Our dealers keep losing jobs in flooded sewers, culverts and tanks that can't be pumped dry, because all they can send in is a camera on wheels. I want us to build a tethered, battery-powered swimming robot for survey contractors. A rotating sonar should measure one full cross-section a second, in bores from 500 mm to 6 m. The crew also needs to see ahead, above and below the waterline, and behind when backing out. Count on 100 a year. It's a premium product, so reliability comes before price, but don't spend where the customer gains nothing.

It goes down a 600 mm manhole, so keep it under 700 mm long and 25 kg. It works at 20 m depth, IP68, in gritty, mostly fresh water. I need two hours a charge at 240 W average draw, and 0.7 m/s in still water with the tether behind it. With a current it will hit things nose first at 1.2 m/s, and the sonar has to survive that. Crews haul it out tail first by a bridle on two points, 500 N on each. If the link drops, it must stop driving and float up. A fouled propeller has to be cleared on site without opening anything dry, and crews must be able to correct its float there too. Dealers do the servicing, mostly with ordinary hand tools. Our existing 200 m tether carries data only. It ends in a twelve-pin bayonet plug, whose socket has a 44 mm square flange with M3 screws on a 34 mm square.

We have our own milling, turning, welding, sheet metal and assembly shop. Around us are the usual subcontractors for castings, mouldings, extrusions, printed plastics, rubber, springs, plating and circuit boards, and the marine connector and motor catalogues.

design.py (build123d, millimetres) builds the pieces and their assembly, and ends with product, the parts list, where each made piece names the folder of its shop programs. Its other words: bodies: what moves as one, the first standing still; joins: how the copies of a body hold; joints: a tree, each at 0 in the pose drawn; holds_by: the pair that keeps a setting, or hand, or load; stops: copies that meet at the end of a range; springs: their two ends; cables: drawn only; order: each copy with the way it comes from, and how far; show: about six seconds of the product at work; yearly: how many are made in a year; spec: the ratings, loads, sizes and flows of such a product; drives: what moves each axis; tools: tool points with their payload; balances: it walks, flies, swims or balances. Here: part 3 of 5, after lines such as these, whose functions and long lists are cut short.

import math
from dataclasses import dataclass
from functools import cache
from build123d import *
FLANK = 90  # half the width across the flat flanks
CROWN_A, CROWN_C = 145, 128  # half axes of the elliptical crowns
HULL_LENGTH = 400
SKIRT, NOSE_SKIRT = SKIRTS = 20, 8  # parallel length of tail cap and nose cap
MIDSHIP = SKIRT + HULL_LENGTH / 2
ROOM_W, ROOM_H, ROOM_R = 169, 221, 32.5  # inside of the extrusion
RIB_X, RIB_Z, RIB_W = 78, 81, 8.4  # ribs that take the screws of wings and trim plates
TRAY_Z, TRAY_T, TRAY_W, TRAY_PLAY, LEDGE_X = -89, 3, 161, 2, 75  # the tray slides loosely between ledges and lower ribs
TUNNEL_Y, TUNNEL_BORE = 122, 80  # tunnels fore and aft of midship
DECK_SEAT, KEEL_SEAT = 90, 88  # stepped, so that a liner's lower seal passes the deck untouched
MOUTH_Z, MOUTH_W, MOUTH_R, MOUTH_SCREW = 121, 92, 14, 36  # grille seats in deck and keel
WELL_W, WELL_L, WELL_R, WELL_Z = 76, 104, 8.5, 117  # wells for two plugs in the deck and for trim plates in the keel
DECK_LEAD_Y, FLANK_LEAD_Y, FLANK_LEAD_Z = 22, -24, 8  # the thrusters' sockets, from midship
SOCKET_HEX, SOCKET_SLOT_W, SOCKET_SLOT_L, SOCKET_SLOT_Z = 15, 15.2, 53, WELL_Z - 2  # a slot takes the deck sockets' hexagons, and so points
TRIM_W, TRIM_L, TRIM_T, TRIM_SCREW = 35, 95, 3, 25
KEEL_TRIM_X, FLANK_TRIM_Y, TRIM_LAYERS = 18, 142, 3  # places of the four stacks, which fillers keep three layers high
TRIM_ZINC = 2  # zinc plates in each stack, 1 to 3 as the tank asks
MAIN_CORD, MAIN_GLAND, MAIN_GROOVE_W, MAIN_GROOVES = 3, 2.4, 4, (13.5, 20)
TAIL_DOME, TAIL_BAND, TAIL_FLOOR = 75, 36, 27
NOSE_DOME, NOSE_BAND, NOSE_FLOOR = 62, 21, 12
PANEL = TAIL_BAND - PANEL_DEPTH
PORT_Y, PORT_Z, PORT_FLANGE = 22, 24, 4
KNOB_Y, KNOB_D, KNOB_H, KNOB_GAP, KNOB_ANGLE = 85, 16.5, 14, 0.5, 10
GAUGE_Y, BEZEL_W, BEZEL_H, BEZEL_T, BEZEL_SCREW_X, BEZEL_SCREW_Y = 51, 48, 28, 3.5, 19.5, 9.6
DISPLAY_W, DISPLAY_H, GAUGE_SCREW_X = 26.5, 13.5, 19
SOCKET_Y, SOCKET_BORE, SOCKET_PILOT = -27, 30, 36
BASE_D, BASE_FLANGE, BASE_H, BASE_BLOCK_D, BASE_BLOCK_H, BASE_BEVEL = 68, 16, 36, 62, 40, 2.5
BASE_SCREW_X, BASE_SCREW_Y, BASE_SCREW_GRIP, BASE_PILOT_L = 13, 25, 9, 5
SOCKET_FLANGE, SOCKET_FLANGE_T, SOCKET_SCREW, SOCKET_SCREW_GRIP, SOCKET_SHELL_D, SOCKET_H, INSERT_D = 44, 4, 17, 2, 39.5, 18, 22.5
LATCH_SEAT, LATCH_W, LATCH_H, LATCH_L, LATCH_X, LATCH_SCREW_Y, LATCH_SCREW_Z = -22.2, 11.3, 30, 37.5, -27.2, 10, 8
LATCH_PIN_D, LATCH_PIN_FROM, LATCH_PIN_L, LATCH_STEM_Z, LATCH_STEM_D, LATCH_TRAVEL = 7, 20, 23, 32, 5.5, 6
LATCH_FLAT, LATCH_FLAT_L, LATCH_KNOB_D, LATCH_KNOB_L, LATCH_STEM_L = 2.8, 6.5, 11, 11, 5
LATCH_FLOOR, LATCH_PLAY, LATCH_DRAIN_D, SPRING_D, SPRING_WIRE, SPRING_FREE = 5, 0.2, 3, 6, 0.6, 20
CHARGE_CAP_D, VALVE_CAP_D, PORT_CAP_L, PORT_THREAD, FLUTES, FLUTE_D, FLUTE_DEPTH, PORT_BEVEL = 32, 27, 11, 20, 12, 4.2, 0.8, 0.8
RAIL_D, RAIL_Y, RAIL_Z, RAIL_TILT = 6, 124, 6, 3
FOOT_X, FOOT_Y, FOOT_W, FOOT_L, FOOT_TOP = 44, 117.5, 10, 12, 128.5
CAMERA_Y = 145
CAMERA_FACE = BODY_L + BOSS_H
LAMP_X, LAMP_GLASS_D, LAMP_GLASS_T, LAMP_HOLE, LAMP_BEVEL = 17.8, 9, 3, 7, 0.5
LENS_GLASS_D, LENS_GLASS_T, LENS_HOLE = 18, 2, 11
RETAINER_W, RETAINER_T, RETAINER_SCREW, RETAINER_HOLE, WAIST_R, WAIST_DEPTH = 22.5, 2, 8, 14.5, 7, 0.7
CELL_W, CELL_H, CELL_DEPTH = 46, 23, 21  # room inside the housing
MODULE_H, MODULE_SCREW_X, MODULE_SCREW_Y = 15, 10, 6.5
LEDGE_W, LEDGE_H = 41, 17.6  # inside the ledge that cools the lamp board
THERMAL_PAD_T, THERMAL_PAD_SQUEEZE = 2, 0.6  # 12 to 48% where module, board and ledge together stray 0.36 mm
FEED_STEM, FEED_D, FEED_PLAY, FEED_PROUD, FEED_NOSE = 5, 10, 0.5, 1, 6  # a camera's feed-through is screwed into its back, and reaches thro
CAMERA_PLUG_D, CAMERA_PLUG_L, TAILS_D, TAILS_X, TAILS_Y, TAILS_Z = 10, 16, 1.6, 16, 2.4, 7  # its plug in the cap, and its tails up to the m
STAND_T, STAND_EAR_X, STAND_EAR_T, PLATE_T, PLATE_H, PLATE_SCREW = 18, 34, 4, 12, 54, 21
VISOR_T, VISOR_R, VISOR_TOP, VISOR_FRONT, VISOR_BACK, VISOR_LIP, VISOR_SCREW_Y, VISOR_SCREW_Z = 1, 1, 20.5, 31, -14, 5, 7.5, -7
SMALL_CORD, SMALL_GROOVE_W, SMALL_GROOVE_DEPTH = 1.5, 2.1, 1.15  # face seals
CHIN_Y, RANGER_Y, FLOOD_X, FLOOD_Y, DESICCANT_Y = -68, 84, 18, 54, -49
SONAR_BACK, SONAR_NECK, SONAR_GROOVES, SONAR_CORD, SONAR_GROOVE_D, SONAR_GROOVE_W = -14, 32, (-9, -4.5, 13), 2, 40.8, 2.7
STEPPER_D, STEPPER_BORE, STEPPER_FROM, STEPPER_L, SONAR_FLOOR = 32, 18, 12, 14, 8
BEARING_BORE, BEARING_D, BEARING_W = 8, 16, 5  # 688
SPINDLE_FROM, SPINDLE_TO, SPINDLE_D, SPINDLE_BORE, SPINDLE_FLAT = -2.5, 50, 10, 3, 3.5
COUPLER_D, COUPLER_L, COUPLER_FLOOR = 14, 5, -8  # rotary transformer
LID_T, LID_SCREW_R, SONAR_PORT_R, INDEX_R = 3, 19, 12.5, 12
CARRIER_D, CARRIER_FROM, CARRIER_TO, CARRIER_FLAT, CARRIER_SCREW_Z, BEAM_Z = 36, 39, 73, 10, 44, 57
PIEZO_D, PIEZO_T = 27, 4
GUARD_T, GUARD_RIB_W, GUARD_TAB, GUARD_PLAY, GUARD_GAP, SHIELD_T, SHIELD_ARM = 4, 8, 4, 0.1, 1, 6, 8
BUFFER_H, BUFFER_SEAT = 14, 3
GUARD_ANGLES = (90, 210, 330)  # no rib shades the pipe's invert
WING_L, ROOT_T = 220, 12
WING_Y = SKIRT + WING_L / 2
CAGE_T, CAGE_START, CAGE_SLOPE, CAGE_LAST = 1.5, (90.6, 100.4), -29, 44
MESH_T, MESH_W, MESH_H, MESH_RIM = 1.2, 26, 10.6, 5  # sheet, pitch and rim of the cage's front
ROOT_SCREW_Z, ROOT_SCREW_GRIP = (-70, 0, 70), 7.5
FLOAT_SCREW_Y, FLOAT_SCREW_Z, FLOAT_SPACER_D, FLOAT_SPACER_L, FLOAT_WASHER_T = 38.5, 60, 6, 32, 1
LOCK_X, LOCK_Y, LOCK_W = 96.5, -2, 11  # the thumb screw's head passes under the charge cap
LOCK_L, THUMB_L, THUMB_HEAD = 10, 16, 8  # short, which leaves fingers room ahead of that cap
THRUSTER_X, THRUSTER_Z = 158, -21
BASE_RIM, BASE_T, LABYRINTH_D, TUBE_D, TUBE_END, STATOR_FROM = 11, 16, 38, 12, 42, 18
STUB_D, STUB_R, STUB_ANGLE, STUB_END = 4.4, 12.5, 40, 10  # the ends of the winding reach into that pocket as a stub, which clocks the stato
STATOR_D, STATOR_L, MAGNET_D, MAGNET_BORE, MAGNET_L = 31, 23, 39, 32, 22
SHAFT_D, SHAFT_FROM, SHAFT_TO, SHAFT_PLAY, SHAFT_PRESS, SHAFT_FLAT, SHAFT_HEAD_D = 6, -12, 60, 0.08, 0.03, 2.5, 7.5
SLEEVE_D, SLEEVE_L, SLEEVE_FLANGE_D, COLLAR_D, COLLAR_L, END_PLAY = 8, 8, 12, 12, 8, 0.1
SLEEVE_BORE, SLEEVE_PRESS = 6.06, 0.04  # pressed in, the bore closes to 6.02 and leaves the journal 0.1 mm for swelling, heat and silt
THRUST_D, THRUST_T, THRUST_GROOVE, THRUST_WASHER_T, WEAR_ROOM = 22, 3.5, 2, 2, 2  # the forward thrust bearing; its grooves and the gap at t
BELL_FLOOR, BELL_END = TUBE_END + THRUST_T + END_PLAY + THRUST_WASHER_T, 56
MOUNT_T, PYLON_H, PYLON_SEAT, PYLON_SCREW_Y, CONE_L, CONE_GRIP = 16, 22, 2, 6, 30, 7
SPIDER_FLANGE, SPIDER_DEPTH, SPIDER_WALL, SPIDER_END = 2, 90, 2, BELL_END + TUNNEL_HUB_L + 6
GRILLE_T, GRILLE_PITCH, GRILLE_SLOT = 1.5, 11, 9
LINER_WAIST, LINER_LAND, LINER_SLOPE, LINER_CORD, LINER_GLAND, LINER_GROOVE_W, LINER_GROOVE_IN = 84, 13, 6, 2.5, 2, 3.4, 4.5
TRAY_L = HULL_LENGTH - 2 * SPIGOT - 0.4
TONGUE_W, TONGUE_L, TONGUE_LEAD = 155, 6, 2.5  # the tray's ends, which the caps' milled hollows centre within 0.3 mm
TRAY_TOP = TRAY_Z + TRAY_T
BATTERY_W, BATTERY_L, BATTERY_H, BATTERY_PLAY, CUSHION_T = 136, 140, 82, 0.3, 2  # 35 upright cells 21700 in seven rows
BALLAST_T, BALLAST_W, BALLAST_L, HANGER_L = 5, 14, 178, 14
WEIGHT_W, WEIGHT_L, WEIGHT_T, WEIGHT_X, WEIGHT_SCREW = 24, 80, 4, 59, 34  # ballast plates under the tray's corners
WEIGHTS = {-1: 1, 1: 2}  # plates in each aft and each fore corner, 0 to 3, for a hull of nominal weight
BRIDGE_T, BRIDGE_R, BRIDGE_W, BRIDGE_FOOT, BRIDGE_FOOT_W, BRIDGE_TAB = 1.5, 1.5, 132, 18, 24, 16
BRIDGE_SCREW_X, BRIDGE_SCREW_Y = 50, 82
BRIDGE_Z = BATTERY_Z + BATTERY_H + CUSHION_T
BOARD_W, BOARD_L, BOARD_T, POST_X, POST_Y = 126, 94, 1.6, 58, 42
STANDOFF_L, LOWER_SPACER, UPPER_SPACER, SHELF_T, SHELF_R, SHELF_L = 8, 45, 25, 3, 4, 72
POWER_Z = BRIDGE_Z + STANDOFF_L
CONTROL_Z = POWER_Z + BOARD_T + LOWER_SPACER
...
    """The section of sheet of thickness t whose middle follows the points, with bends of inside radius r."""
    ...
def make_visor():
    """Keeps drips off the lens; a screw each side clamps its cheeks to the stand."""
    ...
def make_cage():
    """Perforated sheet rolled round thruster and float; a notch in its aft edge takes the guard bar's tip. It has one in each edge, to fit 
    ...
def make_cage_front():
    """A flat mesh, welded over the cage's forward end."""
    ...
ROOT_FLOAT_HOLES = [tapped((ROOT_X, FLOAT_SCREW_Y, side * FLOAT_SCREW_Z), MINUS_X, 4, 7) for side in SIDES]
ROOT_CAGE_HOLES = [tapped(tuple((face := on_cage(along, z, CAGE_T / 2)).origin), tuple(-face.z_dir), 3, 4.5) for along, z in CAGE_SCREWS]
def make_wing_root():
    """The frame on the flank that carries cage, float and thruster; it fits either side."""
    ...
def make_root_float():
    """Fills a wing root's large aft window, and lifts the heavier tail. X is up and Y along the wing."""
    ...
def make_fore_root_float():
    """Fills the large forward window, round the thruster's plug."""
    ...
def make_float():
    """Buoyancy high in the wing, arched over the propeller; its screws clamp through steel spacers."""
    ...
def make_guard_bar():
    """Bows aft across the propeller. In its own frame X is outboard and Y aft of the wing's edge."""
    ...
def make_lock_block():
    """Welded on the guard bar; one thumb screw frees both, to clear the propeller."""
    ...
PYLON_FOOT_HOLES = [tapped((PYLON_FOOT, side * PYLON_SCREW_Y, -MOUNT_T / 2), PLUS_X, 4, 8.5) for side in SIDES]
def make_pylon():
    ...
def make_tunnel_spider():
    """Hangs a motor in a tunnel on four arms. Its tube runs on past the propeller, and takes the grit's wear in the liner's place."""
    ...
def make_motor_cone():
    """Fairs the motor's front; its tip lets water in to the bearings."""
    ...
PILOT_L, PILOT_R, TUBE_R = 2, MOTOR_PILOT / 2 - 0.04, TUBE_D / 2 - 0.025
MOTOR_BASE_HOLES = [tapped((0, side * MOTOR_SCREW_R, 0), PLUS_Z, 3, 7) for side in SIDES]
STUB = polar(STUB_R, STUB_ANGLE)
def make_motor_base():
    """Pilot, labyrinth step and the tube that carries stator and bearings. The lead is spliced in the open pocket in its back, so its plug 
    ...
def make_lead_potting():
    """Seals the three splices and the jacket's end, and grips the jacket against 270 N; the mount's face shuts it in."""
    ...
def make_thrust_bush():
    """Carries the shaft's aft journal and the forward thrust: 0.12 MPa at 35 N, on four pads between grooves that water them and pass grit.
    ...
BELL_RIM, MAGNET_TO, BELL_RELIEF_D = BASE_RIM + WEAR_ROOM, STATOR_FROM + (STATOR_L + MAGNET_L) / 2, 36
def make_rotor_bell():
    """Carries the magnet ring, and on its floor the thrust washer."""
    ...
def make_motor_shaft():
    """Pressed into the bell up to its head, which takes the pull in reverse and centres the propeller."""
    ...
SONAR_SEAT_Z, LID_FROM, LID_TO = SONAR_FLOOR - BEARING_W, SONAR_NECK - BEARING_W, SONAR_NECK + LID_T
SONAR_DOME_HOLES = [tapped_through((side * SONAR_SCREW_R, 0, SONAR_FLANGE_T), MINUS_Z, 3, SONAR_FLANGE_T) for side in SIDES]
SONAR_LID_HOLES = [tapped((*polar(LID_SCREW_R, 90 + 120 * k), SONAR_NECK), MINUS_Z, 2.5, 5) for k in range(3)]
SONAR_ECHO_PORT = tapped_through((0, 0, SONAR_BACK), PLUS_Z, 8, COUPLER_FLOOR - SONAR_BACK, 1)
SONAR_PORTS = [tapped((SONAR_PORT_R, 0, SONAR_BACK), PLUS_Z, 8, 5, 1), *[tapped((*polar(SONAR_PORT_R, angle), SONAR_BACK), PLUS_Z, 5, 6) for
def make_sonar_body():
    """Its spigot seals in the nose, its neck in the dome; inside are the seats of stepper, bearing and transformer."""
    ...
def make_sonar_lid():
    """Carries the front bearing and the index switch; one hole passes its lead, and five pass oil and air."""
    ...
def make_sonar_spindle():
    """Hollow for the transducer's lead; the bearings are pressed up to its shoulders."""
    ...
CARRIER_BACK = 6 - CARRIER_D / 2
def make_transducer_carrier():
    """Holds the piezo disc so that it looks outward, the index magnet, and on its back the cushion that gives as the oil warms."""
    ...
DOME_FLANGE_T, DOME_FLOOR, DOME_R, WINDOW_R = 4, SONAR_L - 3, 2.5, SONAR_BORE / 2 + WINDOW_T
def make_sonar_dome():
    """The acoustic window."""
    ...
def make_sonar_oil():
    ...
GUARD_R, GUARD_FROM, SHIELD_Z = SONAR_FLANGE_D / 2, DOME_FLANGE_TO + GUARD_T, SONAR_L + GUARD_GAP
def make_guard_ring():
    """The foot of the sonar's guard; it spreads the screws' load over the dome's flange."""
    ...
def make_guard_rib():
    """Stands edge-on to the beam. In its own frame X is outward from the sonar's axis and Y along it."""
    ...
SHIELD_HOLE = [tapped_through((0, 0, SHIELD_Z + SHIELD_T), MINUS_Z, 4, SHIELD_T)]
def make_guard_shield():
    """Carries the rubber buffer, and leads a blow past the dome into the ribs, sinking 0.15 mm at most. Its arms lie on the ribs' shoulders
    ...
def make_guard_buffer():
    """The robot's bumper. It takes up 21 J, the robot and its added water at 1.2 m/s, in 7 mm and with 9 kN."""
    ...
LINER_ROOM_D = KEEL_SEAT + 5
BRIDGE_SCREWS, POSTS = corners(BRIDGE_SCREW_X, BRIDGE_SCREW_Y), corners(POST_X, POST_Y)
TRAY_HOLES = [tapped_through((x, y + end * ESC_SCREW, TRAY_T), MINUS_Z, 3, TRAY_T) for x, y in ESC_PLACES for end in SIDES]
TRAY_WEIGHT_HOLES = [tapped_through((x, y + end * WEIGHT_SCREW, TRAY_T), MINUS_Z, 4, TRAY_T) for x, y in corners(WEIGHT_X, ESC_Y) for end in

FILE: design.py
def make_tray():
    """Slides in the hull's slots, is shut in and centred by the two spigots, and leads the speed controllers' heat to the hull."""
    with BuildPart() as tray:
        with BuildSketch() as plan:
            Rectangle(TONGUE_W, TRAY_L + 2 * TONGUE_L)
            chamfer(plan.vertices(), TONGUE_LEAD)
            RectangleRounded(TRAY_W, TRAY_L, 0.5)
            with Locations(*[(0, end * (TUNNEL_Y + 50)) for end in SIDES]):
                SlotCenterToCenter(100, LINER_ROOM_D, rotation=90, mode=Mode.SUBTRACT)
            RectangleRounded(BATTERY_W + 2 * BATTERY_PLAY, BATTERY_L + 2 * BATTERY_PLAY, 2, mode=Mode.SUBTRACT)
            with Locations(*BRIDGE_SCREWS):
                Circle(CLEARANCE[4] / 2, mode=Mode.SUBTRACT)
        extrude(amount=TRAY_T)
        drill(TRAY_HOLES, TRAY_WEIGHT_HOLES)
    return tray.part


def make_ballast_plate():
    """Weighs 0.6 N. Their number makes up for the extrusion's weight; their screws pass through the tray, and so clamp one, two or three."""
    with BuildPart() as plate:
        with BuildSketch():
            RectangleRounded(WEIGHT_W, WEIGHT_L, 2)
            with Locations(*[(x, end * y) for x, y in ((0, WEIGHT_SCREW), (ESC_X - WEIGHT_X, ESC_SCREW)) for end in SIDES]):  # its own screws, and the tips of a controller's
                Circle(CLEARANCE[4] / 2, mode=Mode.SUBTRACT)
        extrude(amount=-WEIGHT_T)
    return plate.part


BALLAST_HOLES = [tapped_through((0, end * BRIDGE_SCREW_Y, 0), MINUS_Z, 4, BALLAST_T) for end in SIDES]


def make_ballast_bar():
    """Hangs under the tray on the bridge's screws, and carries the battery just above the keel."""
    with BuildPart() as bar:
        with BuildSketch():
            RectangleRounded(BALLAST_W, BALLAST_L, 2)
        extrude(amount=-BALLAST_T)
        drill(BALLAST_HOLES)
    return bar.part


BRIDGE_H, BRIDGE_LEG_Y, BRIDGE_TAB_X, BRIDGE_TAB_L = BRIDGE_Z - TRAY_TOP, BATTERY_L / 2 + BATTERY_PLAY, BATTERY_W / 2 + BATTERY_PLAY, 66
STANDOFF_D = 4.2
BRIDGE_STANDOFF_HOLES = [Bore((*at, BRIDGE_H), PLUS_Z, STANDOFF_D, BRIDGE_T, through=True) for at in POSTS]


def make_battery_bridge():
    """Straps the battery down on four legs, keeps it between two tabs, and carries the boards."""
    half = BRIDGE_T / 2
    y, foot, top = BRIDGE_LEG_Y + half, BRIDGE_LEG_Y + BRIDGE_T + BRIDGE_FOOT, BRIDGE_H + half
    with BuildPart() as bridge:
        extrude(Plane.YZ * bent_strip(BRIDGE_T, BRIDGE_R, (-foot, half), (-y, half), (-y, top), (y, top), (y, half), (foot, half)), BRIDGE_W / 2, both=True)
        with Locations(*[(0, end * (BRIDGE_LEG_Y - 5 + 20), 0) for end in SIDES]):
            Box(BRIDGE_W - 2 * BRIDGE_FOOT_W, 40, 3 * BRIDGE_H, mode=Mode.SUBTRACT)
        x = BRIDGE_TAB_X + half
        extrude(Plane.XZ * bent_strip(BRIDGE_T, BRIDGE_R, (-x, top - BRIDGE_TAB), (-x, top), (x, top), (x, top - BRIDGE_TAB)), BRIDGE_TAB_L / 2, both=True)
        drill([clear((*at, BRIDGE_T), MINUS_Z, 4, BRIDGE_T) for at in BRIDGE_SCREWS], BRIDGE_STANDOFF_HOLES)
    return bridge.part


UNIT_PLACES = (-UNIT_X, 0, UNIT_X)
SHELF_HOLES = [tapped_through((x, end * UNIT_SCREW, SHELF_T), MINUS_Z, 3, SHELF_T) for x in UNIT_PLACES for end in SIDES]
TAB_Z, TAB_HOLE = LOOM_Z - SHELF_Z, (LOOM_BODY_T + 0.6, LOOM_BODY_W + 0.6, 1)
TAB_HOLES = [tapped_through((end * LOOM_X, end * LOOM_Y, TAB_Z + up * LOOM_SCREW), (0, -end, 0), 3, SHELF_T) for end in SIDES for up in SIDES]


def shelf_plan():
    """The flat middle of the shelf: a band under the three units, and a rail over each pair of spacers."""
    with BuildSketch() as plan:
        Rectangle(2 * LOOM_X, SHELF_L)
        with Locations((-LOOM_X, 0), (LOOM_X, 0)):
            RectangleRounded(PRONG_W, BOARD_L + 2, 3)
        with Locations(*POSTS):
            Circle(CLEARANCE[3] / 2, mode=Mode.SUBTRACT)
        with Locations(*[(x, 0) for x in UNIT_PLACES]):
            RectangleRounded(UNIT_W - 8, UNIT_L - 4, 4, mode=Mode.SUBTRACT)
    return plan.sketch


def make_shelf():
    """Carries the three units above the control board; a prong reaches past each tunnel with the socket of a cap's loom."""
    y, half = LOOM_Y - SHELF_T / 2, SHELF_T / 2
    with BuildPart() as shelf:
        extrude(shelf_plan(), SHELF_T)
        for end in SIDES:
            prong = bent_strip(SHELF_T, SHELF_R, (end * (POST_Y + PRONG_ROOT), half), (end * y, half), (end * y, TAB_Z - PRONG_TAB))
            extrude(Plane.YZ.offset(end * LOOM_X) * prong, PRONG_W / 2, both=True)
            with BuildSketch(Plane.XZ.offset(-end * y)):
                with Locations((end * LOOM_X, TAB_Z)):
                    RectangleRounded(*TAB_HOLE)
            extrude(amount=SHELF_T, both=True, mode=Mode.SUBTRACT)
        drill(SHELF_HOLES, TAB_HOLES)
    return shelf.part


def stacked_board():
    with BuildPart() as board:
        with BuildSketch():
            RectangleRounded(BOARD_W, BOARD_L, 3)
            with Locations(*POSTS):
                Circle(1.6, mode=Mode.SUBTRACT)
        extrude(amount=BOARD_T)
    return board.part


def make_power_board():
    """Fuses, two thrust relays, the charging diode, the 12 V and 7.5 V converters, and the four thruster outlets."""
    with BuildPart() as board:
        add(stacked_board())
        for kind, x, y, turn in POWER_PLUGS.values():
            if kind in PLUG_PINS:
                pitch, d = PLUG_PINS[kind]
                with Locations(Pos(x, y) * Rot(0, 0, turn)), GridLocations(pitch, 0, 2, 1):
                    Hole(d / 2)
    return board.part


def make_control_board():
    """Controller, RS-485 with a TVS array at each socket, attitude and cabin sensors, and the drivers of stepper and lamps."""
    return stacked_board()


LAMP_BOARD_W, LAMP_BOARD_H, LAMP_BOARD_HOLE, LAMP_PAD_X, LAMP_PAD_Y = CELL_W - 1, CELL_H - 1, 12, 17.2, -4.6


def make_lamp_board():
    """A 2 W LED either side of the lens, and the limiter that holds them at 0.65 A."""
    with BuildPart() as board:
        with BuildSketch():
            SlotOverall(LAMP_BOARD_W, LAMP_BOARD_H)
            Circle(LAMP_BOARD_HOLE / 2, mode=Mode.SUBTRACT)
            with Locations(*[hole.at[:2] for hole in MODULE_HOLES]):
                Circle(1.1, mode=Mode.SUBTRACT)
        extrude(amount=BOARD_T)
    return board.part


# ================================================================ standard parts
CAP_HEADS = {2: (3.8, 1.5), 2.5: (4.5, 2), 3: (5.5, 2.5), 4: (7, 3), 5: (8.5, 4)}  # ISO 4762: head, key
BUTTON_HEADS = {3: (5.7, 1.65, 2), 4: (7.6, 2.2, 2.5)}  # ISO 7380: head, height, key


def hexagon(across, z0, z1, mode=Mode.ADD):
    with BuildSketch(level(z0)) as six:
        RegularPolygon(across / 2, 6, major_radius=False)
    extrude(six.sketch, z1 - z0, mode=mode)


def shank(d, length):
    return [(0, -length), (0.39 * d, -length), (d / 2, 0.12 * d - length)]


@cache
def cap_screw(d, length):
    head, key = CAP_HEADS[d]
    with BuildPart() as screw:
        add(turned([*shank(d, length), (d / 2, 0), (head / 2, 0), (head / 2, 0.9 * d), (0.45 * head, d), (0, d)]))
        hexagon(key, 0.45 * d, d, Mode.SUBTRACT)
    return screw.part


@cache
def button_screw(d, length):
    head, high, key = BUTTON_HEADS[d]
    with BuildPart() as screw:
        add(turned([*shank(d, length), (d / 2, 0), (head / 2, 0), (head / 2, 0.15 * high), (0.45 * head, 0.4 * high), (0.24 * head, high), (0, high)]))
        hexagon(key, 0.4 * high, high, Mode.SUBTRACT)
    return screw.part


@cache
def sunk_screw(d, length):
    """ISO 10642."""
    with BuildPart() as screw:
        add(turned([*shank(d, length), (d / 2, -0.62 * d), (1.12 * d, 0), (0, 0)]))
        hexagon(0.625 * d, -0.44 * d, 0, Mode.SUBTRACT)
    return screw.part


@cache
def cross_screw(length):
    """ISO 7046, M2.5."""
    with BuildPart() as screw:
        add(turned([*shank(2.5, length), (1.25, -1.1), (2.35, 0), (0, 0)]))
        for w, h in ((2.6, 0.6), (0.6, 2.6)):
            Box(w, h, 0.8, align=UNDER_TOP, mode=Mode.SUBTRACT)
    return screw.part


@cache
def set_screw(d, length):
    with BuildPart() as screw:
        add(turned([*shank(d, length), (d / 2, 0), (0, 0)]))
        hexagon(d / 2, -1.5, 0, Mode.SUBTRACT)
    return screw.part


@cache
def tube(outer, inner, z0, z1):
    with BuildPart() as part:
        ring(outer, inner, z0, z1)
    return part.part


@cache
def o_ring(bore, cord):
    with BuildPart() as seal:
        Torus((bore + cord) / 2, cord / 2)
    return seal.part


@cache
def o_ring_loop(w, h, r, cord):
    """An O-ring as it lies in a groove round a rounded rectangle."""
    with BuildPart() as seal:
        with BuildSketch(mode=Mode.PRIVATE) as groove:
            SlotOverall(w, h) if 2 * r == h else RectangleRounded(w, h, r)
        path = groove.wire()
        with BuildSketch(Plane(path @ 0, z_dir=path % 0)):
            Circle(cord / 2)
        sweep(path=path)
    return seal.part


def spacer(length):
    """A hexagon spacer, M3 male below and female above."""
    with BuildPart() as post:
        hexagon(5.5, 0, length)
        disc(3, -6, 0)
        disc(3, length - 8, length, mode=Mode.SUBTRACT)
    return post.part


EYE_CENTRE, EYE_R = 18, 14


def make_eye_bolt():
    with BuildPart() as eye:
        add(turned([*shank(8, 13), (4, 0), (10, 0), (10, 3), (6, 7), (0, 7)]))
        with Locations((0, 0, EYE_CENTRE)):
            Torus(EYE_R, 4, rotation=(90, 0, 0))
    return eye.part


def make_thumb_screw():
    with BuildPart() as screw:
        add(turned([*shank(4, THUMB_L), (2, 0), (7, 0), (7.5, 0.5), (7.5, THUMB_HEAD - 1), (6.5, THUMB_HEAD), (0, THUMB_HEAD)]))
        with PolarLocations(8, 12):
            Cylinder(0.8, THUMB_HEAD, align=ON_BASE, mode=Mode.SUBTRACT)
    return screw.part


# ================================================================ bought units
SOCKET_STEM, DECK_STEM, SOCKET_NECK, PLUG_L, ELBOW_H, ELBOW_REACH = 5.5, 11, (4, 12), 34, 16, 22


def make_thruster_socket():
    with BuildPart() as socket:
        disc(10, -SOCKET_STEM, 0)
        hexagon(SOCKET_HEX, 0, SOCKET_NECK[0])
        disc(12, *SOCKET_NECK)
    return socket.part


def make_deck_socket():
    """Is drawn down on its O-ring by a nut, without turning; its keyway lies toward a corner of its hexagon."""
    with BuildPart() as socket:
        add(make_thruster_socket())
        disc(10, -DECK_STEM, 0)
        with Locations((4, 0, SOCKET_NECK[1])):
            Box(2, 1.5, 5, align=UNDER_TOP, mode=Mode.SUBTRACT)
    return socket.part


def make_socket_nut():  # ISO 4035
    with BuildPart() as nut:
        hexagon(16, 0, 5)
        disc(10, 0, 5, mode=Mode.SUBTRACT)
    return nut.part


def make_straight_plug():
    with BuildPart() as body:
        add(turned([(0, SOCKET_NECK[0]), (8, SOCKET_NECK[0]), (8, 18), (6.5, 20), (4.5, PLUG_L), (0, PLUG_L)]))
        disc(12, *SOCKET_NECK, mode=Mode.SUBTRACT)
    return body.part


def make_elbow_plug():
    with BuildPart() as body:
        add(turned([(0, SOCKET_NECK[0]), (8, SOCKET_NECK[0]), (8, ELBOW_H + 5), (6, ELBOW_H + 7), (0, ELBOW_H + 7)]))
        with Locations(Plane((0, 0, ELBOW_H), z_dir=PLUS_Y)):
            disc(9, 0, ELBOW_REACH)
        disc(12, *SOCKET_NECK, mode=Mode.SUBTRACT)
    return body.part


def make_wire_clip():
    """Holds three cores side by side, along its Y."""
    with BuildPart() as clip:
        Box(8, 10, CLIP_RISE + 1.8, align=ON_BASE)
        with Locations((0, 0, CLIP_RISE)):
            Box(6.2, 10, 2.2, mode=Mode.SUBTRACT)
    return clip.part


def make_loom_socket():
    with BuildPart() as socket:
        with BuildSketch():
            RectangleRounded(53, 12.5, 1)
            with Locations((-LOOM_SCREW, 0), (LOOM_SCREW, 0)):
                Circle(1.6, mode=Mode.SUBTRACT)
        extrude(amount=1)
        for w, h, z in ((LOOM_BODY_W, LOOM_BODY_T, -LOOM_BACK), (38.4, 7.9, LOOM_POST)):
            with BuildSketch():
                RectangleRounded(w, h, 2.5)
            extrude(amount=z)
    return socket.part


def make_jack_post():
    with BuildPart() as post:
        hexagon(4.75, 1, LOOM_POST)
        disc(3, -SHELF_T - 1, 1)
        disc(3, 1.5, LOOM_POST, mode=Mode.SUBTRACT)
    return post.part


def make_loom_plug():
    """Its two captive thumb screws draw it home on the jack posts."""
    with BuildPart() as hood:
        with BuildSketch(level(LOOM_POST)):
            RectangleRounded(HOOD_W, HOOD_T, 2)
        extrude(amount=HOOD_L)
        with BuildSketch(level(LOOM_POST)):
            RectangleRounded(39.8, 9.3, 3.2)
            RectangleRounded(38.6, 8.1, 2.6, mode=Mode.SUBTRACT)
        extrude(amount=1.5 - LOOM_POST)
        for side in SIDES:
            disc(3, 2.5, LOOM_POST, (side * LOOM_SCREW, 0))
            disc(6, LOOM_POST + HOOD_L, LOOM_POST + HOOD_L + 8, (side * LOOM_SCREW, 0))
    return hood.part


def make_motor_stator():
    with BuildPart() as stator:
        ring(STATOR_D, STATOR_D - 3, 2, STATOR_L - 2)
        with PolarLocations(STATOR_D / 2, 9, start_angle=20):
            Box(4, 1.6, STATOR_L, align=ON_BASE, mode=Mode.SUBTRACT)
        with PolarLocations(10.6, 9):
            Box(7, 4.6, STATOR_L, align=ON_BASE)
        ring(16, TUBE_D, 0, STATOR_L)
        disc(STUB_D, STUB_END - STATOR_FROM, 3, STUB)  # the potted ends of the winding
    return stator.part


def make_magnet_ring():
    with BuildPart() as rotor:
        ring(MAGNET_D - 0.05, MAGNET_BORE, -MAGNET_L, 0)
        with PolarLocations(MAGNET_BORE / 2, 12):
            Box(4, 1.6, MAGNET_L, align=UNDER_TOP, mode=Mode.SUBTRACT)
    return rotor.part


def make_sleeve():
    with BuildPart() as sleeve:
        ring(SLEEVE_D + SLEEVE_PRESS, SLEEVE_BORE, 1 - SLEEVE_L, 0)
        ring(SLEEVE_FLANGE_D, SLEEVE_BORE, 0, 1)
        with Locations((0, 0, 1)), PolarLocations(SLEEVE_D / 2, 4):  # grooves water the thrust face
            Box(SLEEVE_FLANGE_D / 2, 1, 0.4, align=UNDER_TOP, mode=Mode.SUBTRACT)
    return sleeve.part


def make_collar():  # DIN 705
    with BuildPart() as collar:
        ring(COLLAR_D, SHAFT_D, -COLLAR_L / 2, COLLAR_L / 2)
        drill([Bore((-COLLAR_D / 2, 0, 0), PLUS_X, 4, COLLAR_D / 2, through=True)])
    return collar.part


INSERT_BEAD = (INSERT_D + 2, -8, -5)  # the insert is moulded into a groove of the shell


def make_socket_shell():
    with BuildPart() as shell:
        with BuildSketch() as flange:
            Rectangle(SOCKET_FLANGE, SOCKET_FLANGE)
            chamfer(flange.vertices(), 3)
        extrude(amount=SOCKET_FLANGE_T)
        chamfer(shell.faces().sort_by(Axis.Z)[-1].edges(), 0.5)
        disc(SOCKET_BORE - 0.4, -14, 0)
        add(turned([(0, 0), (SOCKET_SHELL_D / 2, 0), (SOCKET_SHELL_D / 2, SOCKET_H), (SOCKET_SHELL_D / 2 - 1, SOCKET_H), (SOCKET_SHELL_D / 2 - 1, 10),
                    (15.3, 10), (15.3, SOCKET_H - 3), (14, SOCKET_H - 3), (14, 5), (0, 5)]))
        with PolarLocations(SOCKET_SHELL_D / 2 - 1.8, 3, start_angle=82):  # bayonet lugs
            with Locations((0, 0, SOCKET_H)):
                Box(2.2, 9, 2, align=UNDER_TOP)
        with Locations((0, -14.5, 10)):  # keyway
            Box(4, 3, 6, align=ON_BASE, mode=Mode.SUBTRACT)
        disc(INSERT_D, -14, 5, mode=Mode.SUBTRACT)
        disc(*INSERT_BEAD, mode=Mode.SUBTRACT)
        drill([clear((x, y, SOCKET_FLANGE_T), MINUS_Z, 3, SOCKET_FLANGE_T, counter=(7, SOCKET_FLANGE_T - SOCKET_SCREW_GRIP)) for x, y in corners(SOCKET_SCREW, SOCKET_SCREW)])
    return shell.part


def make_socket_insert():
    with BuildPart() as insert:
        disc(INSERT_D, -14, 5.5)
        disc(*INSERT_BEAD)
        with Locations(*[(x, y, 5.5) for x, y in corners(2.3, 2.3) + corners(6.8, 2.6) + corners(2.9, 6.8)]):
            Cylinder(0.7, 6, align=ON_BASE)
    return insert.part


def make_switch():
    with BuildPart() as switch:
        disc(18, -16, 0)
        ring(10, 6.05, 0, PANEL_WALL)
    return switch.part


def make_switch_spindle():  # 6 mm D shaft
    with BuildPart() as spindle:
        disc(6, -PANEL_WALL - KNOB_GAP, 10)
        with Locations((0, -2, 0)):
            Box(8, 4, 10, align=(Align.CENTER, Align.MAX, Align.MIN), mode=Mode.SUBTRACT)
    return spindle.part


DISPLAY_T = 6.3


def make_gauge():
    with BuildPart() as gauge:
        Box(44, 20, 1.6, align=UNDER_TOP)
        Box(28, 16, 5, align=UNDER_TOP)
        with BuildSketch():
            RectangleRounded(DISPLAY_W - 0.5, DISPLAY_H - 0.5, 2.5)
        extrude(amount=DISPLAY_T - 0.4)
        drill([clear((side * GAUGE_SCREW_X, 0, 0), MINUS_Z, 2.5, 1.6) for side in SIDES])
    return gauge.part


def make_gauge_bars():
    """The lit part of the gauge: four bars in the outline of a cell."""
    with BuildPart() as bars:
        with BuildSketch(level(DISPLAY_T - 0.4)):
            with Locations((0.7, 0)):
                Rectangle(23, 11)
                Rectangle(21.2, 9.2, mode=Mode.SUBTRACT)
                Rectangle(23, 0.2)
                with GridLocations(4.8, 0, 4, 1):
                    Rectangle(3.2, 7)
            with Locations((-11.3, 0)):
                Rectangle(1.8, 5)
        extrude(amount=0.4)
    return bars.part


def flank_port(inside):
    """A sealed port: M16 x 1.5 into the cap, M20 x 1 for its screw cap."""
    with BuildPart() as port:
        disc(16, -inside, 0)
        hexagon(22, 0, PORT_FLANGE)
        ring(PORT_THREAD, 13, PORT_FLANGE, PORT_FLANGE + 5)
    return port.part


def make_depth_sensor():
    with BuildPart() as sensor:
        disc(10, -RECESS_WALL - 6, 0)
        hexagon(13, 0, 10.5)
        disc(4, 7, 10.5, mode=Mode.SUBTRACT)
    return sensor.part


def nose_unit(d, high, face):
    """A potted unit on an M16 x 1.5 stem, with a sunken face."""
    with BuildPart() as unit:
        add(turned([(0, -NOSE_WALL - 3), (8, -NOSE_WALL - 3), (8, 0), (d / 2, 0), (d / 2, high - 1), (d / 2 - 1, high), (face / 2, high), (face / 2, high - 1), (0, high - 1)]))
    return unit.part


def make_camera_module():
    with BuildPart() as module:
        Box(26, 19, MODULE_H, align=ON_BASE)
        with Locations((TAILS_X - 0.5, TAILS_Y + 1, TAILS_Z)):  # its keyed plug, at the side where a finger reaches it
            Box(6, 7, 6, align=ON_BASE)
        add(turned([(0, MODULE_H), (5.25, MODULE_H), (5.25, 25.5), (4, 25.5), (2.5, 24.3), (0, 24.3)]))
        drill([clear(hole.at, PLUS_Z, 2, MODULE_H) for hole in MODULE_HOLES])
    return module.part


def make_thermal_pad():
    with BuildPart() as pad:
        with BuildSketch():
            SlotOverall(LAMP_BOARD_W, LAMP_BOARD_H)
            SlotOverall(LEDGE_W, LEDGE_H, mode=Mode.SUBTRACT)
        extrude(amount=THERMAL_PAD_T)
    return pad.part


def make_collimator():
    """Leads an LED's light forward to its window."""
    with BuildPart() as lens:
        Cone(1.8, LAMP_HOLE / 2 - 0.1, 6, align=UNDER_TOP)
    return lens.part


def make_stepper_stator():
    with BuildPart() as stator:
        ring(STEPPER_D - 0.05, STEPPER_D - 3.5, 0, STEPPER_L)
        with PolarLocations((STEPPER_D + STEPPER_BORE) / 4 - 0.3, 8, start_angle=22.5):
            Box((STEPPER_D - STEPPER_BORE) / 2 - 1.2, 4.5, STEPPER_L, align=ON_BASE)
    return stator.part


def make_feed_through():
    with BuildPart() as plug:
        disc(8, -5, 0)
        hexagon(10, 0, 5)
    return plug.part


def camera_feed_through(wall):
    """Sealed into a camera's back, and its tails plugged in, before the housing goes on; its nose stands clear inside the cap."""
    end = wall + FEED_PROUD
    with BuildPart() as socket:
        disc(8, -FEED_STEM, end + FEED_NOSE)
        disc(FEED_D, 0, end)
        with Locations(*[(side * FEED_D, 0, end) for side in SIDES]):  # spanner flats
            Box(FEED_D + 1, FEED_D, 5, align=UNDER_TOP, mode=Mode.SUBTRACT)
    return socket.part


def make_camera_plug():
    """Is turned to its key and done up by hand, in the open cap."""
    with BuildPart() as body:
        add(turned([(0, 0), (CAMERA_PLUG_D / 2, 0), (CAMERA_PLUG_D / 2, FEED_NOSE + 1), (3.5, FEED_NOSE + 2), (2.5, CAMERA_PLUG_L), (0, CAMERA_PLUG_L)]))
        disc(8, 0, FEED_NOSE, mode=Mode.SUBTRACT)
    return body.part


def make_battery():
    with BuildPart() as pack:
        Box(BATTERY_W, BATTERY_L, BATTERY_H, align=ON_BASE)
        fillet(pack.edges(), 3)
    return pack.part


def slab(w, length, high):
    with BuildPart() as part:
        Box(w, length, high, align=ON_BASE)
    return part.part


def finned_unit(w, length, high, screw, plugs):
    """An electronic unit in a finned case, with an ear at each end and its plugs in their sockets."""
    with BuildPart() as unit:
        with BuildSketch():
            SlotCenterToCenter(2 * screw, 8, rotation=90)
            with Locations((0, screw), (0, -screw)):
                Circle(CLEARANCE[3] / 2, mode=Mode.SUBTRACT)
        extrude(amount=3)
        Box(w, length, high, align=ON_BASE)
        with Locations((0, 0, high)):
            with GridLocations(4, 0, int(w / 4) - 1, 1):
                Box(2, length - 22, 3, align=UNDER_TOP, mode=Mode.SUBTRACT)
        with Locations(*plugs):
            Box(6, 8, PLUG_OUT, align=ON_BASE)
    return unit.part


def make_speed_controller():
    """Supply and signal at its inner end; the phases at its outer end, toward the hull's mouth."""
    return finned_unit(ESC_W, ESC_L, ESC_H, ESC_SCREW, [Pos(k * ESC_PLUG_X, ESC_PLUG_Y * (-1 if k else 1), ESC_H) for k in (-1, 0, 1)])


def shelf_unit(end_plugs, side_plugs):
    """Plugs at its ends, given by side and end, and toward its neighbours."""
    return finned_unit(UNIT_W, UNIT_L, UNIT_H, UNIT_SCREW, [*[Pos(side * UNIT_PLUG_X, end * UNIT_L / 2, UNIT_H / 2) * Rot(-end * 90, 0, 0) for side, end in end_plugs],
                                                            *[Pos(side * UNIT_W / 2, 0, UNIT_H / 2) * Rot(0, side * 90, 0) for side in side_plugs]])


@cache
def plug(kind):
    """A keyed plug, mated in its socket."""
    w, length, high = PLUG_SIZES[kind]
    with BuildPart() as pair:
        with BuildSketch() as plan:
            Rectangle(w, length)
            chamfer(plan.vertices().group_by(Axis.X)[-1], length / 4)
        extrude(amount=0.65 * high)
        with BuildSketch():
            offset(plan.sketch, -0.7, kind=Kind.INTERSECTION)
        extrude(amount=high)
    return pair.part


# ================================================================ places
CENTRE = Pos(0, 0, CROWN_C)
HULL = CENTRE * Pos(0, MIDSHIP, 0)
TAIL, NOSE = CENTRE * UPRIGHT, CENTRE * Pos(0, SKIRT + HULL_LENGTH + NOSE_SKIRT, 0) * ABOUT * UPRIGHT
CAPS = [TAIL, NOSE]
MOUTHS = [cap * Pos(0, 0, -skirt) for cap, skirt in zip(CAPS, SKIRTS)]  # the hull's ends, turned as the caps are
WINGS = [CENTRE * Pos(0, WING_Y, 0) * turn * UPRIGHT for turn in (ABOUT, Pos())]  # port, starboard
BARS = [CENTRE * Pos(0, SKIRT, THRUSTER_Z) * turn for turn in (ABOUT, OVER)]
LOCKS = [TAIL * Pos(side * LOCK_X, LOCK_Y, -SKIRT) for side in SIDES]
THRUSTERS = [*[CENTRE * Pos(side * THRUSTER_X, WING_Y - MOUNT_T / 2, THRUSTER_Z) * UPRIGHT * turn for side, turn in zip(SIDES, (ABOUT, Pos()))],
             *[HULL * Pos(*at, MOUTH_Z - SPIDER_DEPTH) * OVER * Rot(0, 0, 90 * end) for at, end in zip(TUNNELS, SIDES)]]  # port, starboard, aft, fore
HUB_ANGLES = [95, 150, 0, 0]
ROTORS = [place * Rot(0, 0, angle) for place, angle in zip(THRUSTERS, HUB_ANGLES)]
CAMERAS = [*[mouth * Pos(0, CAMERA_Y, STAND_T) for mouth in MOUTHS], NOSE * Pos(0, CHIN_Y, NOSE_BAND + PLATE_T)]  # rear, front, underwater
FEEDS = [place * hole.seat() for place, hole in zip(CAMERAS, (STAND_FEED_HOLE, STAND_FEED_HOLE, PLATE_FEED_HOLE))]
CAMERA_PLUGS = [feed * Pos(0, 0, wall + FEED_PROUD) for feed, wall in zip(FEEDS, (DECK_WALL, DECK_WALL, NOSE_WALL))]
DECK_SOCKETS = [HULL * Pos(hole.at) * Rot(0, 0, 90 * end) for hole, end in zip(DECK_LEAD_HOLES, SIDES)]
ROOT_WINDOWS = [wing * Plane.YZ.offset(FLANK + ROOT_T / 2).location * turn for wing, turn in zip(WINGS, (OVER, Pos()))]  # the aft ones
SONAR = NOSE * Pos(0, 0, NOSE_BAND)
BASE = TAIL * Pos(0, SOCKET_Y, TAIL_BAND)
LATCH = BASE * Pos(0, 0, LATCH_Z)
LATCH_KNOB = LATCH * Pos(LATCH_X - LATCH_FLAT, 0, LATCH_STEM_Z) * Rot(0, -90, 0)
KNOB = TAIL * Pos(0, KNOB_Y, PANEL + KNOB_GAP) * Rot(0, 0, KNOB_ANGLE)
GAUGE = TAIL * Pos(0, GAUGE_Y, 0)
TRAY = HULL * Pos(0, 0, TRAY_TOP)
SHELF = HULL * Pos(0, 0, SHELF_Z)
LOOMS = [mouth * Pos(-LOOM_X, LOOM_Z, LOOM_Y - HULL_LENGTH / 2) * Rot(0, 0, 90) for mouth in MOUTHS]
CLIPS = [*[Plane((side * ROOM_W / 2, side * y, FLANK_LEAD_Z), PLUS_Z, (-side, 0, 0)).location for side in SIDES for y in FLANK_CLIPS],
         *[Plane((-end * CLIP_X, end * y, ROOM_H / 2), PLUS_X, MINUS_Z).location for end in SIDES for y in DECK_CLIPS]]
TRIM_STACKS = [*[HULL * Pos(side * KEEL_TRIM_X, 0, -WELL_Z) * OVER for side in SIDES], *[HULL * Pos(side * FLANK, FLANK_TRIM_Y, -RIB_Z) * Rot(0, side * 90, 0) for side in SIDES]]
FILLER_PLACES = [stack * Pos(0, 0, k * TRIM_T) for stack in TRIM_STACKS for k in range(TRIM_LAYERS - TRIM_ZINC)]
TRIM_PLACES = [stack * Pos(0, 0, k * TRIM_T) for stack in TRIM_STACKS for k in range(TRIM_LAYERS - TRIM_ZINC, TRIM_LAYERS)]
WEIGHT_STACKS = [(HULL * Pos(side * WEIGHT_X, end * ESC_Y, TRAY_Z) * turn, count) for end, count in WEIGHTS.items() if count for side, turn in zip(SIDES, (ABOUT, Pos()))]
WEIGHT_PLACES = [stack * Pos(0, 0, -k * WEIGHT_T) for stack, count in WEIGHT_STACKS for k in range(count)]
BOARDS = {"Power board-1": (POWER_Z + BOARD_T, POWER_PLUGS), "Control board-1": (CONTROL_Z + BOARD_T, CONTROL_PLUGS)}
PLUGS = {kind: [(board, HULL * Pos(x, y, top) * Rot(0, 0, turn)) for board, (top, plugs) in BOARDS.items() for its_kind, x, y, turn in plugs.values() if its_kind == kind] for kind in PLUG_SIZES}
FACE_SEAL = SMALL_GROOVE_DEPTH / 2  # a face seal's middle, below its face

if __name__ == "__main__":
    housing, retainer, stand, visor, lamp_board = make_camera_housing(), make_lens_retainer(), make_camera_stand(), make_visor(), make_lamp_board()
    cage, cage_front, wing_root, float_block, root_float = make_cage(), make_cage_front(), make_wing_root(), make_float(), make_root_float()
    guard_bar, lock_block, thumb_screw, pylon = make_guard_bar(), make_lock_block(), make_thumb_screw(), make_pylon()
    liner, grille, spider, foot, eye_bolt = make_tunnel_liner(), make_tunnel_grille(), make_tunnel_spider(), make_rail_foot(), make_eye_bolt()
    motor_base, bell, shaft, cone = make_motor_base(), make_rotor_bell(), make_motor_shaft(), make_motor_cone()
    stator, magnet_ring, sleeve, collar = make_motor_stator(), make_magnet_ring(), make_sleeve(), make_collar()
    module, thruster_socket, straight_plug, elbow_plug, wire_clip = make_camera_module(), make_thruster_socket(), make_straight_plug(), make_elbow_plug(), make_wire_clip()
    loom_socket, jack_post, loom_plug, trim_plate, guard_rib = make_loom_socket(), make_jack_post(), make_loom_plug(), make_trim_plate(), make_guard_rib()
    feed_through, deck_feed_through, flood_lamp, esc = make_feed_through(), camera_feed_through(DECK_WALL), nose_unit(24, 16, 17), make_speed_controller()
    potting, thrust_bush, deck_socket, socket_nut, camera_plug = make_lead_potting(), make_thrust_bush(), make_deck_socket(), make_socket_nut(), make_camera_plug()
    fore_root_float, trim_filler, ballast_plate = make_fore_root_float(), make_trim_filler(), make_ballast_plate()
    lower_spacer, upper_spacer, thermal_pad, collimator, ballast_bar = spacer(LOWER_SPACER), spacer(UPPER_SPACER), make_thermal_pad(), make_collimator(), make_ballast_bar()
    main_seal = o_ring_loop(GLAND_W + MAIN_CORD, GLAND_H + MAIN_CORD, GLAND_R + MAIN_CORD / 2, MAIN_CORD)
    assembly = Compound(children=[
        HULL * make_hull(),  # Hull-1
        TAIL * make_tail_cap(),  # Tail cap-1
        NOSE * make_nose_cap(),  # Nose cap-1
        *[mouth * Pos(0, 0, -along) * main_seal for mouth in MOUTHS for along in MAIN_GROOVES],  # Main seal
        *[HULL * hole.seat(-hole.counter[1]) * cap_screw(4, 10) for hole in HULL_CAP_HOLES],  # Cap screw
        *[HULL * hole.seat() * button_screw(4, 8) for hole in HULL_FLANK_HOLES],  # Flank screw
        *[HULL * Pos(*at) * liner for at in TUNNELS],  # Tunnel liner
        *[HULL * Pos(*at, LINER_GROOVE_IN - MOUTH_Z) * o_ring(KEEL_SEAT - 2 * LINER_GLAND, LINER_CORD) for at in TUNNELS],  # Liner keel seal
        *[HULL * Pos(*at, MOUTH_Z - LINER_GROOVE_IN) * o_ring(DECK_SEAT - 2 * LINER_GLAND, LINER_CORD) for at in TUNNELS],  # Liner deck seal
        *[place * spider for place in THRUSTERS[2:]],  # Tunnel spider
        *[HULL * Pos(*at, z) * turn * grille for z in (MOUTH_Z + SPIDER_FLANGE, -MOUTH_Z - GRILLE_T) for at, turn in zip(TUNNELS, (ABOUT, Pos()))],  # Tunnel grille
        *[HULL * hole.seat(SPIDER_FLANGE + GRILLE_T) * button_screw(4, 8) for hole in HULL_DECK_HOLES],  # Deck grille screw
        *[HULL * hole.seat(GRILLE_T) * button_screw(4, 6) for hole in HULL_KEEL_HOLES],  # Keel grille screw
        *[HULL * hole.seat() * thruster_socket for hole in FLANK_LEAD_HOLES],  # Thruster socket
        *[HULL * hole.seat() * straight_plug for hole in FLANK_LEAD_HOLES],  # Straight plug
        *[place * deck_socket for place in DECK_SOCKETS],  # Deck socket
        *[HULL * hole.seat(-hole.depth) * OVER * socket_nut for hole in DECK_LEAD_HOLES],  # Deck socket nut
        *[place * Rot(0, 0, -90) * elbow_plug for place in DECK_SOCKETS],  # Elbow plug
        *[HULL * place * wire_clip for place in CLIPS],  # Wire clip
        *[place * trim_plate for place in TRIM_PLACES],  # Trim plate
        *[place * trim_filler for place in FILLER_PLACES],  # Trim filler
        *[HULL * hole.seat(TRIM_LAYERS * TRIM_T) * sunk_screw(4, 14) for hole in KEEL_TRIM_HOLES + FLANK_TRIM_HOLES],  # Trim screw

        BASE * make_socket_base(),  # Socket base-1
        BASE * Pos(0, 0, FACE_SEAL) * o_ring(BASE_SEAL_D - SMALL_CORD, SMALL_CORD),  # Base seal-1
        *[TAIL * hole.seat(BASE_SCREW_GRIP) * cap_screw(5, 16) for hole in TAIL_BASE_HOLES],  # Base screw
        BASE * Pos(0, 0, BASE_H) * make_socket_shell(),  # Tether socket-1
        BASE * Pos(0, 0, BASE_H) * make_socket_insert(),  # Socket insert-1
        BASE * Pos(0, 0, BASE_H - FACE_SEAL) * o_ring(SOCKET_SEAL_D - SMALL_CORD, SMALL_CORD),  # Socket seal-1
        *[BASE * hole.seat(SOCKET_SCREW_GRIP) * cap_screw(3, 8) for hole in BASE_SOCKET_HOLES],  # Socket screw
        LATCH * make_latch_block(),  # Latch block-1
        *[BASE * hole.seat(LATCH_SCREW_GRIP) * cap_screw(3, 12) for hole in BASE_LATCH_HOLES],  # Latch block screw
        LATCH * Pos(LATCH_X, 0, LATCH_FLOOR) * make_latch_spring(),  # Latch spring-1
        LATCH * Pos(LATCH_X, 0, LATCH_PIN_FROM) * make_latch_pin(),  # Latch pin-1
        LATCH_KNOB * make_latch_knob(),  # Latch knob-1
        LATCH_KNOB * Pos(0, 0, LATCH_KNOB_GRIP) * cap_screw(3, 16),  # Latch knob screw-1
        GAUGE * Pos(0, 0, TAIL_FLOOR) * make_gauge(),  # Battery gauge-1
        GAUGE * Pos(0, 0, TAIL_FLOOR) * make_gauge_bars(),  # Gauge bars-1
        *[TAIL * hole.seat(1.6) * cap_screw(2.5, 5) for hole in TAIL_GAUGE_HOLES],  # Gauge screw
        GAUGE * Pos(0, 0, PANEL - FACE_SEAL) * o_ring_loop(*PANE_SEAL, SMALL_CORD),  # Pane seal-1
        GAUGE * Pos(0, 0, PANEL) * make_gauge_pane(),  # Gauge pane-1
        GAUGE * Pos(0, 0, PANEL) * make_gauge_bezel(),  # Gauge bezel-1
        *[TAIL * hole.seat(BEZEL_T) * cross_screw(8) for hole in TAIL_BEZEL_HOLES],  # Bezel screw
        TAIL * Pos(0, KNOB_Y, TAIL_FLOOR) * make_switch(),  # Power switch-1
        KNOB * make_switch_spindle(),  # Switch spindle-1
        KNOB * make_power_knob(),  # Power knob-1
        KNOB * KNOB_SCREW_HOLE[0].seat(6 - KNOB_SCREW_HOLE[0].depth) * set_screw(3, 6),  # Knob screw-1
        TAIL * TAIL_PORT_HOLES[0].seat() * flank_port(RECESS_WALL + 6),  # Charging socket-1
        TAIL * TAIL_PORT_HOLES[0].seat(PORT_FLANGE) * make_charge_cap(),  # Charge cap-1
        TAIL * TAIL_PORT_HOLES[0].seat(PORT_FLANGE + PORT_CAP_HOLE[0].drill_depth) * tube(18.6, 0, -4, 0),  # Cap gasket-1
        TAIL * TAIL_PORT_HOLES[1].seat() * flank_port(RECESS_WALL + 2),  # Gas valve-1
        TAIL * TAIL_PORT_HOLES[1].seat(PORT_FLANGE) * make_valve_cap(),  # Valve cap-1
        TAIL * TAIL_DEPTH_HOLE[0].seat() * make_depth_sensor(),  # Depth sensor-1
        TAIL * TAIL_LOBE_HOLE[0].seat(-LOBE_DEPTH) * button_screw(3, 5),  # Earthing screw-1
        *[TAIL * Pos(hole.at) * eye_bolt for hole in TAIL_EYE_HOLES],  # Eye bolt
        TAIL * Pos(0, RAIL_Y, RAIL_Z) * Rot(90 - RAIL_TILT, 0, 0) * make_guard_rail(),  # Guard rail-1
        *[TAIL * Pos(hole.at) * foot for hole in TAIL_FOOT_HOLES],  # Rail foot
        *[TAIL * hole.seat(FOOT_L) * cap_screw(4, 20) for hole in TAIL_FOOT_HOLES],  # Rail screw

        *[place * housing for place in CAMERAS],  # Camera housing
        *[place * Pos(0, 0, CAMERA_FACE - LENS_GLASS_T - FACE_SEAL) * o_ring(LENS_SEAL_D - SMALL_CORD, SMALL_CORD) for place in CAMERAS],  # Lens seal
        *[place * Pos(0, 0, CAMERA_FACE) * tube(LENS_GLASS_D, 0, -LENS_GLASS_T, 0) for place in CAMERAS],  # Lens window
        *[place * Pos(side * LAMP_X, 0, CAMERA_FACE) * tube(LAMP_GLASS_D, 0, -LAMP_GLASS_T, 0) for place in CAMERAS for side in SIDES],  # Lamp window
        *[place * Pos(side * LAMP_X, 0, CAMERA_FACE - LAMP_GLASS_T) * collimator for place in CAMERAS for side in SIDES],  # Collimator
        *[place * Pos(0, 0, CAMERA_FACE) * retainer for place in CAMERAS],  # Lens retainer
        *[place * hole.seat(RETAINER_T) * cross_screw(6) for place in CAMERAS for hole in HOUSING_RETAINER_HOLES],  # Retainer screw
        *[place * module for place in CAMERAS],  # Camera module
        *[place * Pos(0, 0, MODULE_H) * lamp_board for place in CAMERAS],  # Lamp board
        *[place * Pos(0, 0, MODULE_H + BOARD_T) * thermal_pad for place in CAMERAS],  # Thermal pad
        *[place * hole.seat(MODULE_H + BOARD_T) * cap_screw(2, 20) for place in CAMERAS for hole in MODULE_HOLES],  # Module screw
        *[place * Pos(0, 0, -FACE_SEAL) * o_ring_loop(*CELL_SEAL, SMALL_CORD) for place in CAMERAS],  # Housing seal
        *[place * stand for place in CAMERAS[:2]],  # Camera stand
        *[place * hole.seat(STAND_GRIP) * cap_screw(3, 16) for place in CAMERAS[:2] for hole in HOUSING_FLANGE_HOLES],  # Stand back screw
        *[cap * hole.seat(STAND_EAR_T) * cap_screw(4, 10) for cap, holes in zip(CAPS, CAP_STAND_HOLES) for hole in holes],  # Stand foot screw
        *[place * visor for place in CAMERAS[:2]],  # Visor
        *[place * hole.seat(VISOR_T) * cap_screw(3, 6) for place in CAMERAS[:2] for hole in STAND_VISOR_HOLES],  # Visor screw
        CAMERAS[2] * make_camera_plate(),  # Camera plate-1
        *[CAMERAS[2] * hole.seat(PLATE_BACK_GRIP) * cap_screw(3, 12) for hole in HOUSING_FLANGE_HOLES],  # Plate back screw
        *[NOSE * hole.seat(PLATE_GRIP) * cap_screw(4, 12) for hole in NOSE_PLATE_HOLES],  # Plate screw
        *[feed * Pos(0, 0, -FACE_SEAL) * o_ring(LEAD_SEAL_D - SMALL_CORD, SMALL_CORD) for feed in FEEDS],  # Camera lead seal
        *[feed * deck_feed_through for feed in FEEDS[:2]],  # Deck feed-through
        FEEDS[2] * camera_feed_through(NOSE_WALL),  # Chin feed-through-1
        *[place * camera_plug for place in CAMERA_PLUGS],  # Camera plug
        NOSE * NOSE_PORT_HOLES[0].seat() * nose_unit(30, 18, 24),  # Ranging transducer-1
        *[NOSE * hole.seat() * flood_lamp for hole in NOSE_PORT_HOLES[1:]],  # Flood lamp
        NOSE * Pos(0, DESICCANT_Y, NOSE_FLOOR) * OVER * slab(60, 24, 12),  # Desiccant-1

        SONAR * make_sonar_body(),  # Sonar body-1
        *[SONAR * Pos(0, 0, z) * o_ring(SONAR_GROOVE_D, SONAR_CORD) for z in SONAR_GROOVES],  # Sonar seal
        *[SONAR * hole.seat() * feed_through for hole in (SONAR_ECHO_PORT, SONAR_PORTS[0])],  # Feed-through
        *[SONAR * hole.seat() * cap_screw(5, 6) for hole in SONAR_PORTS[1:]],  # Oil plug
        SONAR * Pos(0, 0, COUPLER_FLOOR) * tube(COUPLER_D, 4, 0, COUPLER_L),  # Transformer stator-1
        SONAR * Pos(0, 0, SPINDLE_FROM) * tube(COUPLER_D, BEARING_BORE, 0, COUPLER_L - 0.2),  # Transformer rotor-1
        SONAR * Pos(0, 0, STEPPER_FROM) * make_stepper_stator(),  # Stepper stator-1
        SONAR * Pos(0, 0, STEPPER_FROM) * tube(STEPPER_BORE, SPINDLE_D, 0, STEPPER_L),  # Stepper rotor-1
        SONAR * make_sonar_spindle(),  # Sonar spindle-1
        *[SONAR * Pos(0, 0, z) * tube(10.6, BEARING_BORE, 0, BEARING_W) for z in (SONAR_SEAT_Z, LID_FROM)],  # Bearing inner ring
        *[SONAR * Pos(0, 0, z) * tube(BEARING_D, 10.8, 0, BEARING_W) for z in (SONAR_SEAT_Z, LID_FROM)],  # Bearing outer ring
        SONAR * make_sonar_lid(),  # Sonar lid-1
        *[SONAR * hole.seat(LID_T) * cap_screw(2.5, 8) for hole in SONAR_LID_HOLES],  # Lid screw
        SONAR * Pos(0, INDEX_R, LID_TO) * slab(4, 3, 1.6),  # Index switch-1
        SONAR * Pos(INDEX_R, 0) * tube(3, 2, LID_FROM, LID_TO),  # Index lead sleeve-1
        SONAR * make_transducer_carrier(),  # Transducer carrier-1
        SONAR * Pos(0, INDEX_R, CARRIER_FROM) * tube(3, 0, 0, 2),  # Index magnet-1
        SONAR * Pos(CARRIER_FLAT - PIEZO_T, 0, BEAM_Z) * Rot(0, 90, 0) * tube(PIEZO_D, 0, 0, PIEZO_T),  # Sonar transducer-1
        SONAR * Pos(CARRIER_BACK, 0, BEAM_Z + 3) * Rot(0, -90, 0) * slab(24, 22, 5),  # Oil cushion-1
        SONAR * Pos(-SPINDLE_FLAT - 8, 0, CARRIER_SCREW_Z) * Rot(0, -90, 0) * set_screw(3, 8),  # Carrier screw-1
        SONAR * make_sonar_dome(),  # Sonar dome-1
        SONAR * make_sonar_oil(),  # Sonar oil-1
        SONAR * make_guard_ring(),  # Guard ring-1
        *[SONAR * Rot(0, 0, angle) * Rot(90, 0, 0) * guard_rib for angle in GUARD_ANGLES],  # Guard rib
        SONAR * make_guard_shield(),  # Guard shield-1
        SONAR * SHIELD_HOLE[0].seat() * make_guard_buffer(),  # Guard buffer-1
        SONAR * SHIELD_HOLE[0].seat(BUFFER_SEAT) * button_screw(4, 8),  # Buffer screw-1
        *[SONAR * hole.seat(DOME_FLANGE_T + GUARD_T) * cap_screw(3, 12) for hole in SONAR_DOME_HOLES],  # Dome screw
        *[NOSE * hole.seat(GUARD_FROM) * cap_screw(4, 20) for hole in NOSE_SONAR_HOLES],  # Sonar screw

        *[wing * wing_root for wing in WINGS],  # Wing root
        *[HULL * hole.seat(ROOT_SCREW_GRIP) * cap_screw(4, 14) for hole in HULL_WING_HOLES],  # Root screw
        *[place * root_float for place in ROOT_WINDOWS],  # Root float
        *[place * OVER * fore_root_float for place in ROOT_WINDOWS],  # Fore root float
        *[wing * float_block for wing in WINGS],  # Float
        *[wing * hole.seat() * tube(FLOAT_SPACER_D, 4.2, 0, FLOAT_SPACER_L) for wing in WINGS for hole in ROOT_FLOAT_HOLES],  # Float spacer
        *[wing * hole.seat(FLOAT_SPACER_L) * tube(12, 4.3, 0, FLOAT_WASHER_T) for wing in WINGS for hole in ROOT_FLOAT_HOLES],  # Float washer
        *[wing * hole.seat(FLOAT_SPACER_L + FLOAT_WASHER_T) * cap_screw(4, 40) for wing in WINGS for hole in ROOT_FLOAT_HOLES],  # Float screw
        *[wing * cage for wing in WINGS],  # Cage
        *[wing * Pos(0, 0, z) * cage_front for wing, z in zip(WINGS, (WING_L / 2, -WING_L / 2 - MESH_T))],  # Cage front
        *[wing * hole.seat(CAGE_T) * button_screw(3, 6) for wing in WINGS for hole in ROOT_CAGE_HOLES],  # Cage screw
        *[place * guard_bar for place in BARS],  # Guard bar
        *[place * lock_block for place in LOCKS],  # Lock block
        *[place * Pos(0, 0, LOCK_L) * thumb_screw for place in LOCKS],  # Thumb screw
        *[place * pylon for place in THRUSTERS[:2]],  # Pylon
        *[place * hole.seat(5.5) * cap_screw(4, 14) for place in THRUSTERS[:2] for hole in PYLON_FOOT_HOLES],  # Pylon screw

        *[place * motor_base for place in THRUSTERS],  # Motor base
        *[place * potting for place in THRUSTERS],  # Lead potting
        *[place * Pos(0, 0, STATOR_FROM) * stator for place in THRUSTERS],  # Motor stator

        *[place * Pos(0, 0, TUBE_END) * thrust_bush for place in THRUSTERS],  # Thrust bush
        *[place * Pos(0, 0, -PILOT_L) * OVER * sleeve for place in THRUSTERS],  # Sleeve bearing
        *[place * Pos(0, 0, -MOUNT_T) * cone for place in THRUSTERS],  # Motor cone
        *[place * hole.seat(MOUNT_T + CONE_GRIP) * cap_screw(3, 30) for place in THRUSTERS for hole in MOTOR_BASE_HOLES],  # Motor screw
        *[place * bell for place in ROTORS],  # Rotor bell
        *[place * Pos(0, 0, MAGNET_TO) * magnet_ring for place in ROTORS],  # Magnet ring
        *[place * Pos(0, 0, BELL_FLOOR) * tube(THRUST_D, SHAFT_D, -THRUST_WASHER_T, 0) for place in ROTORS],  # Thrust washer
        *[place * shaft for place in ROTORS],  # Motor shaft
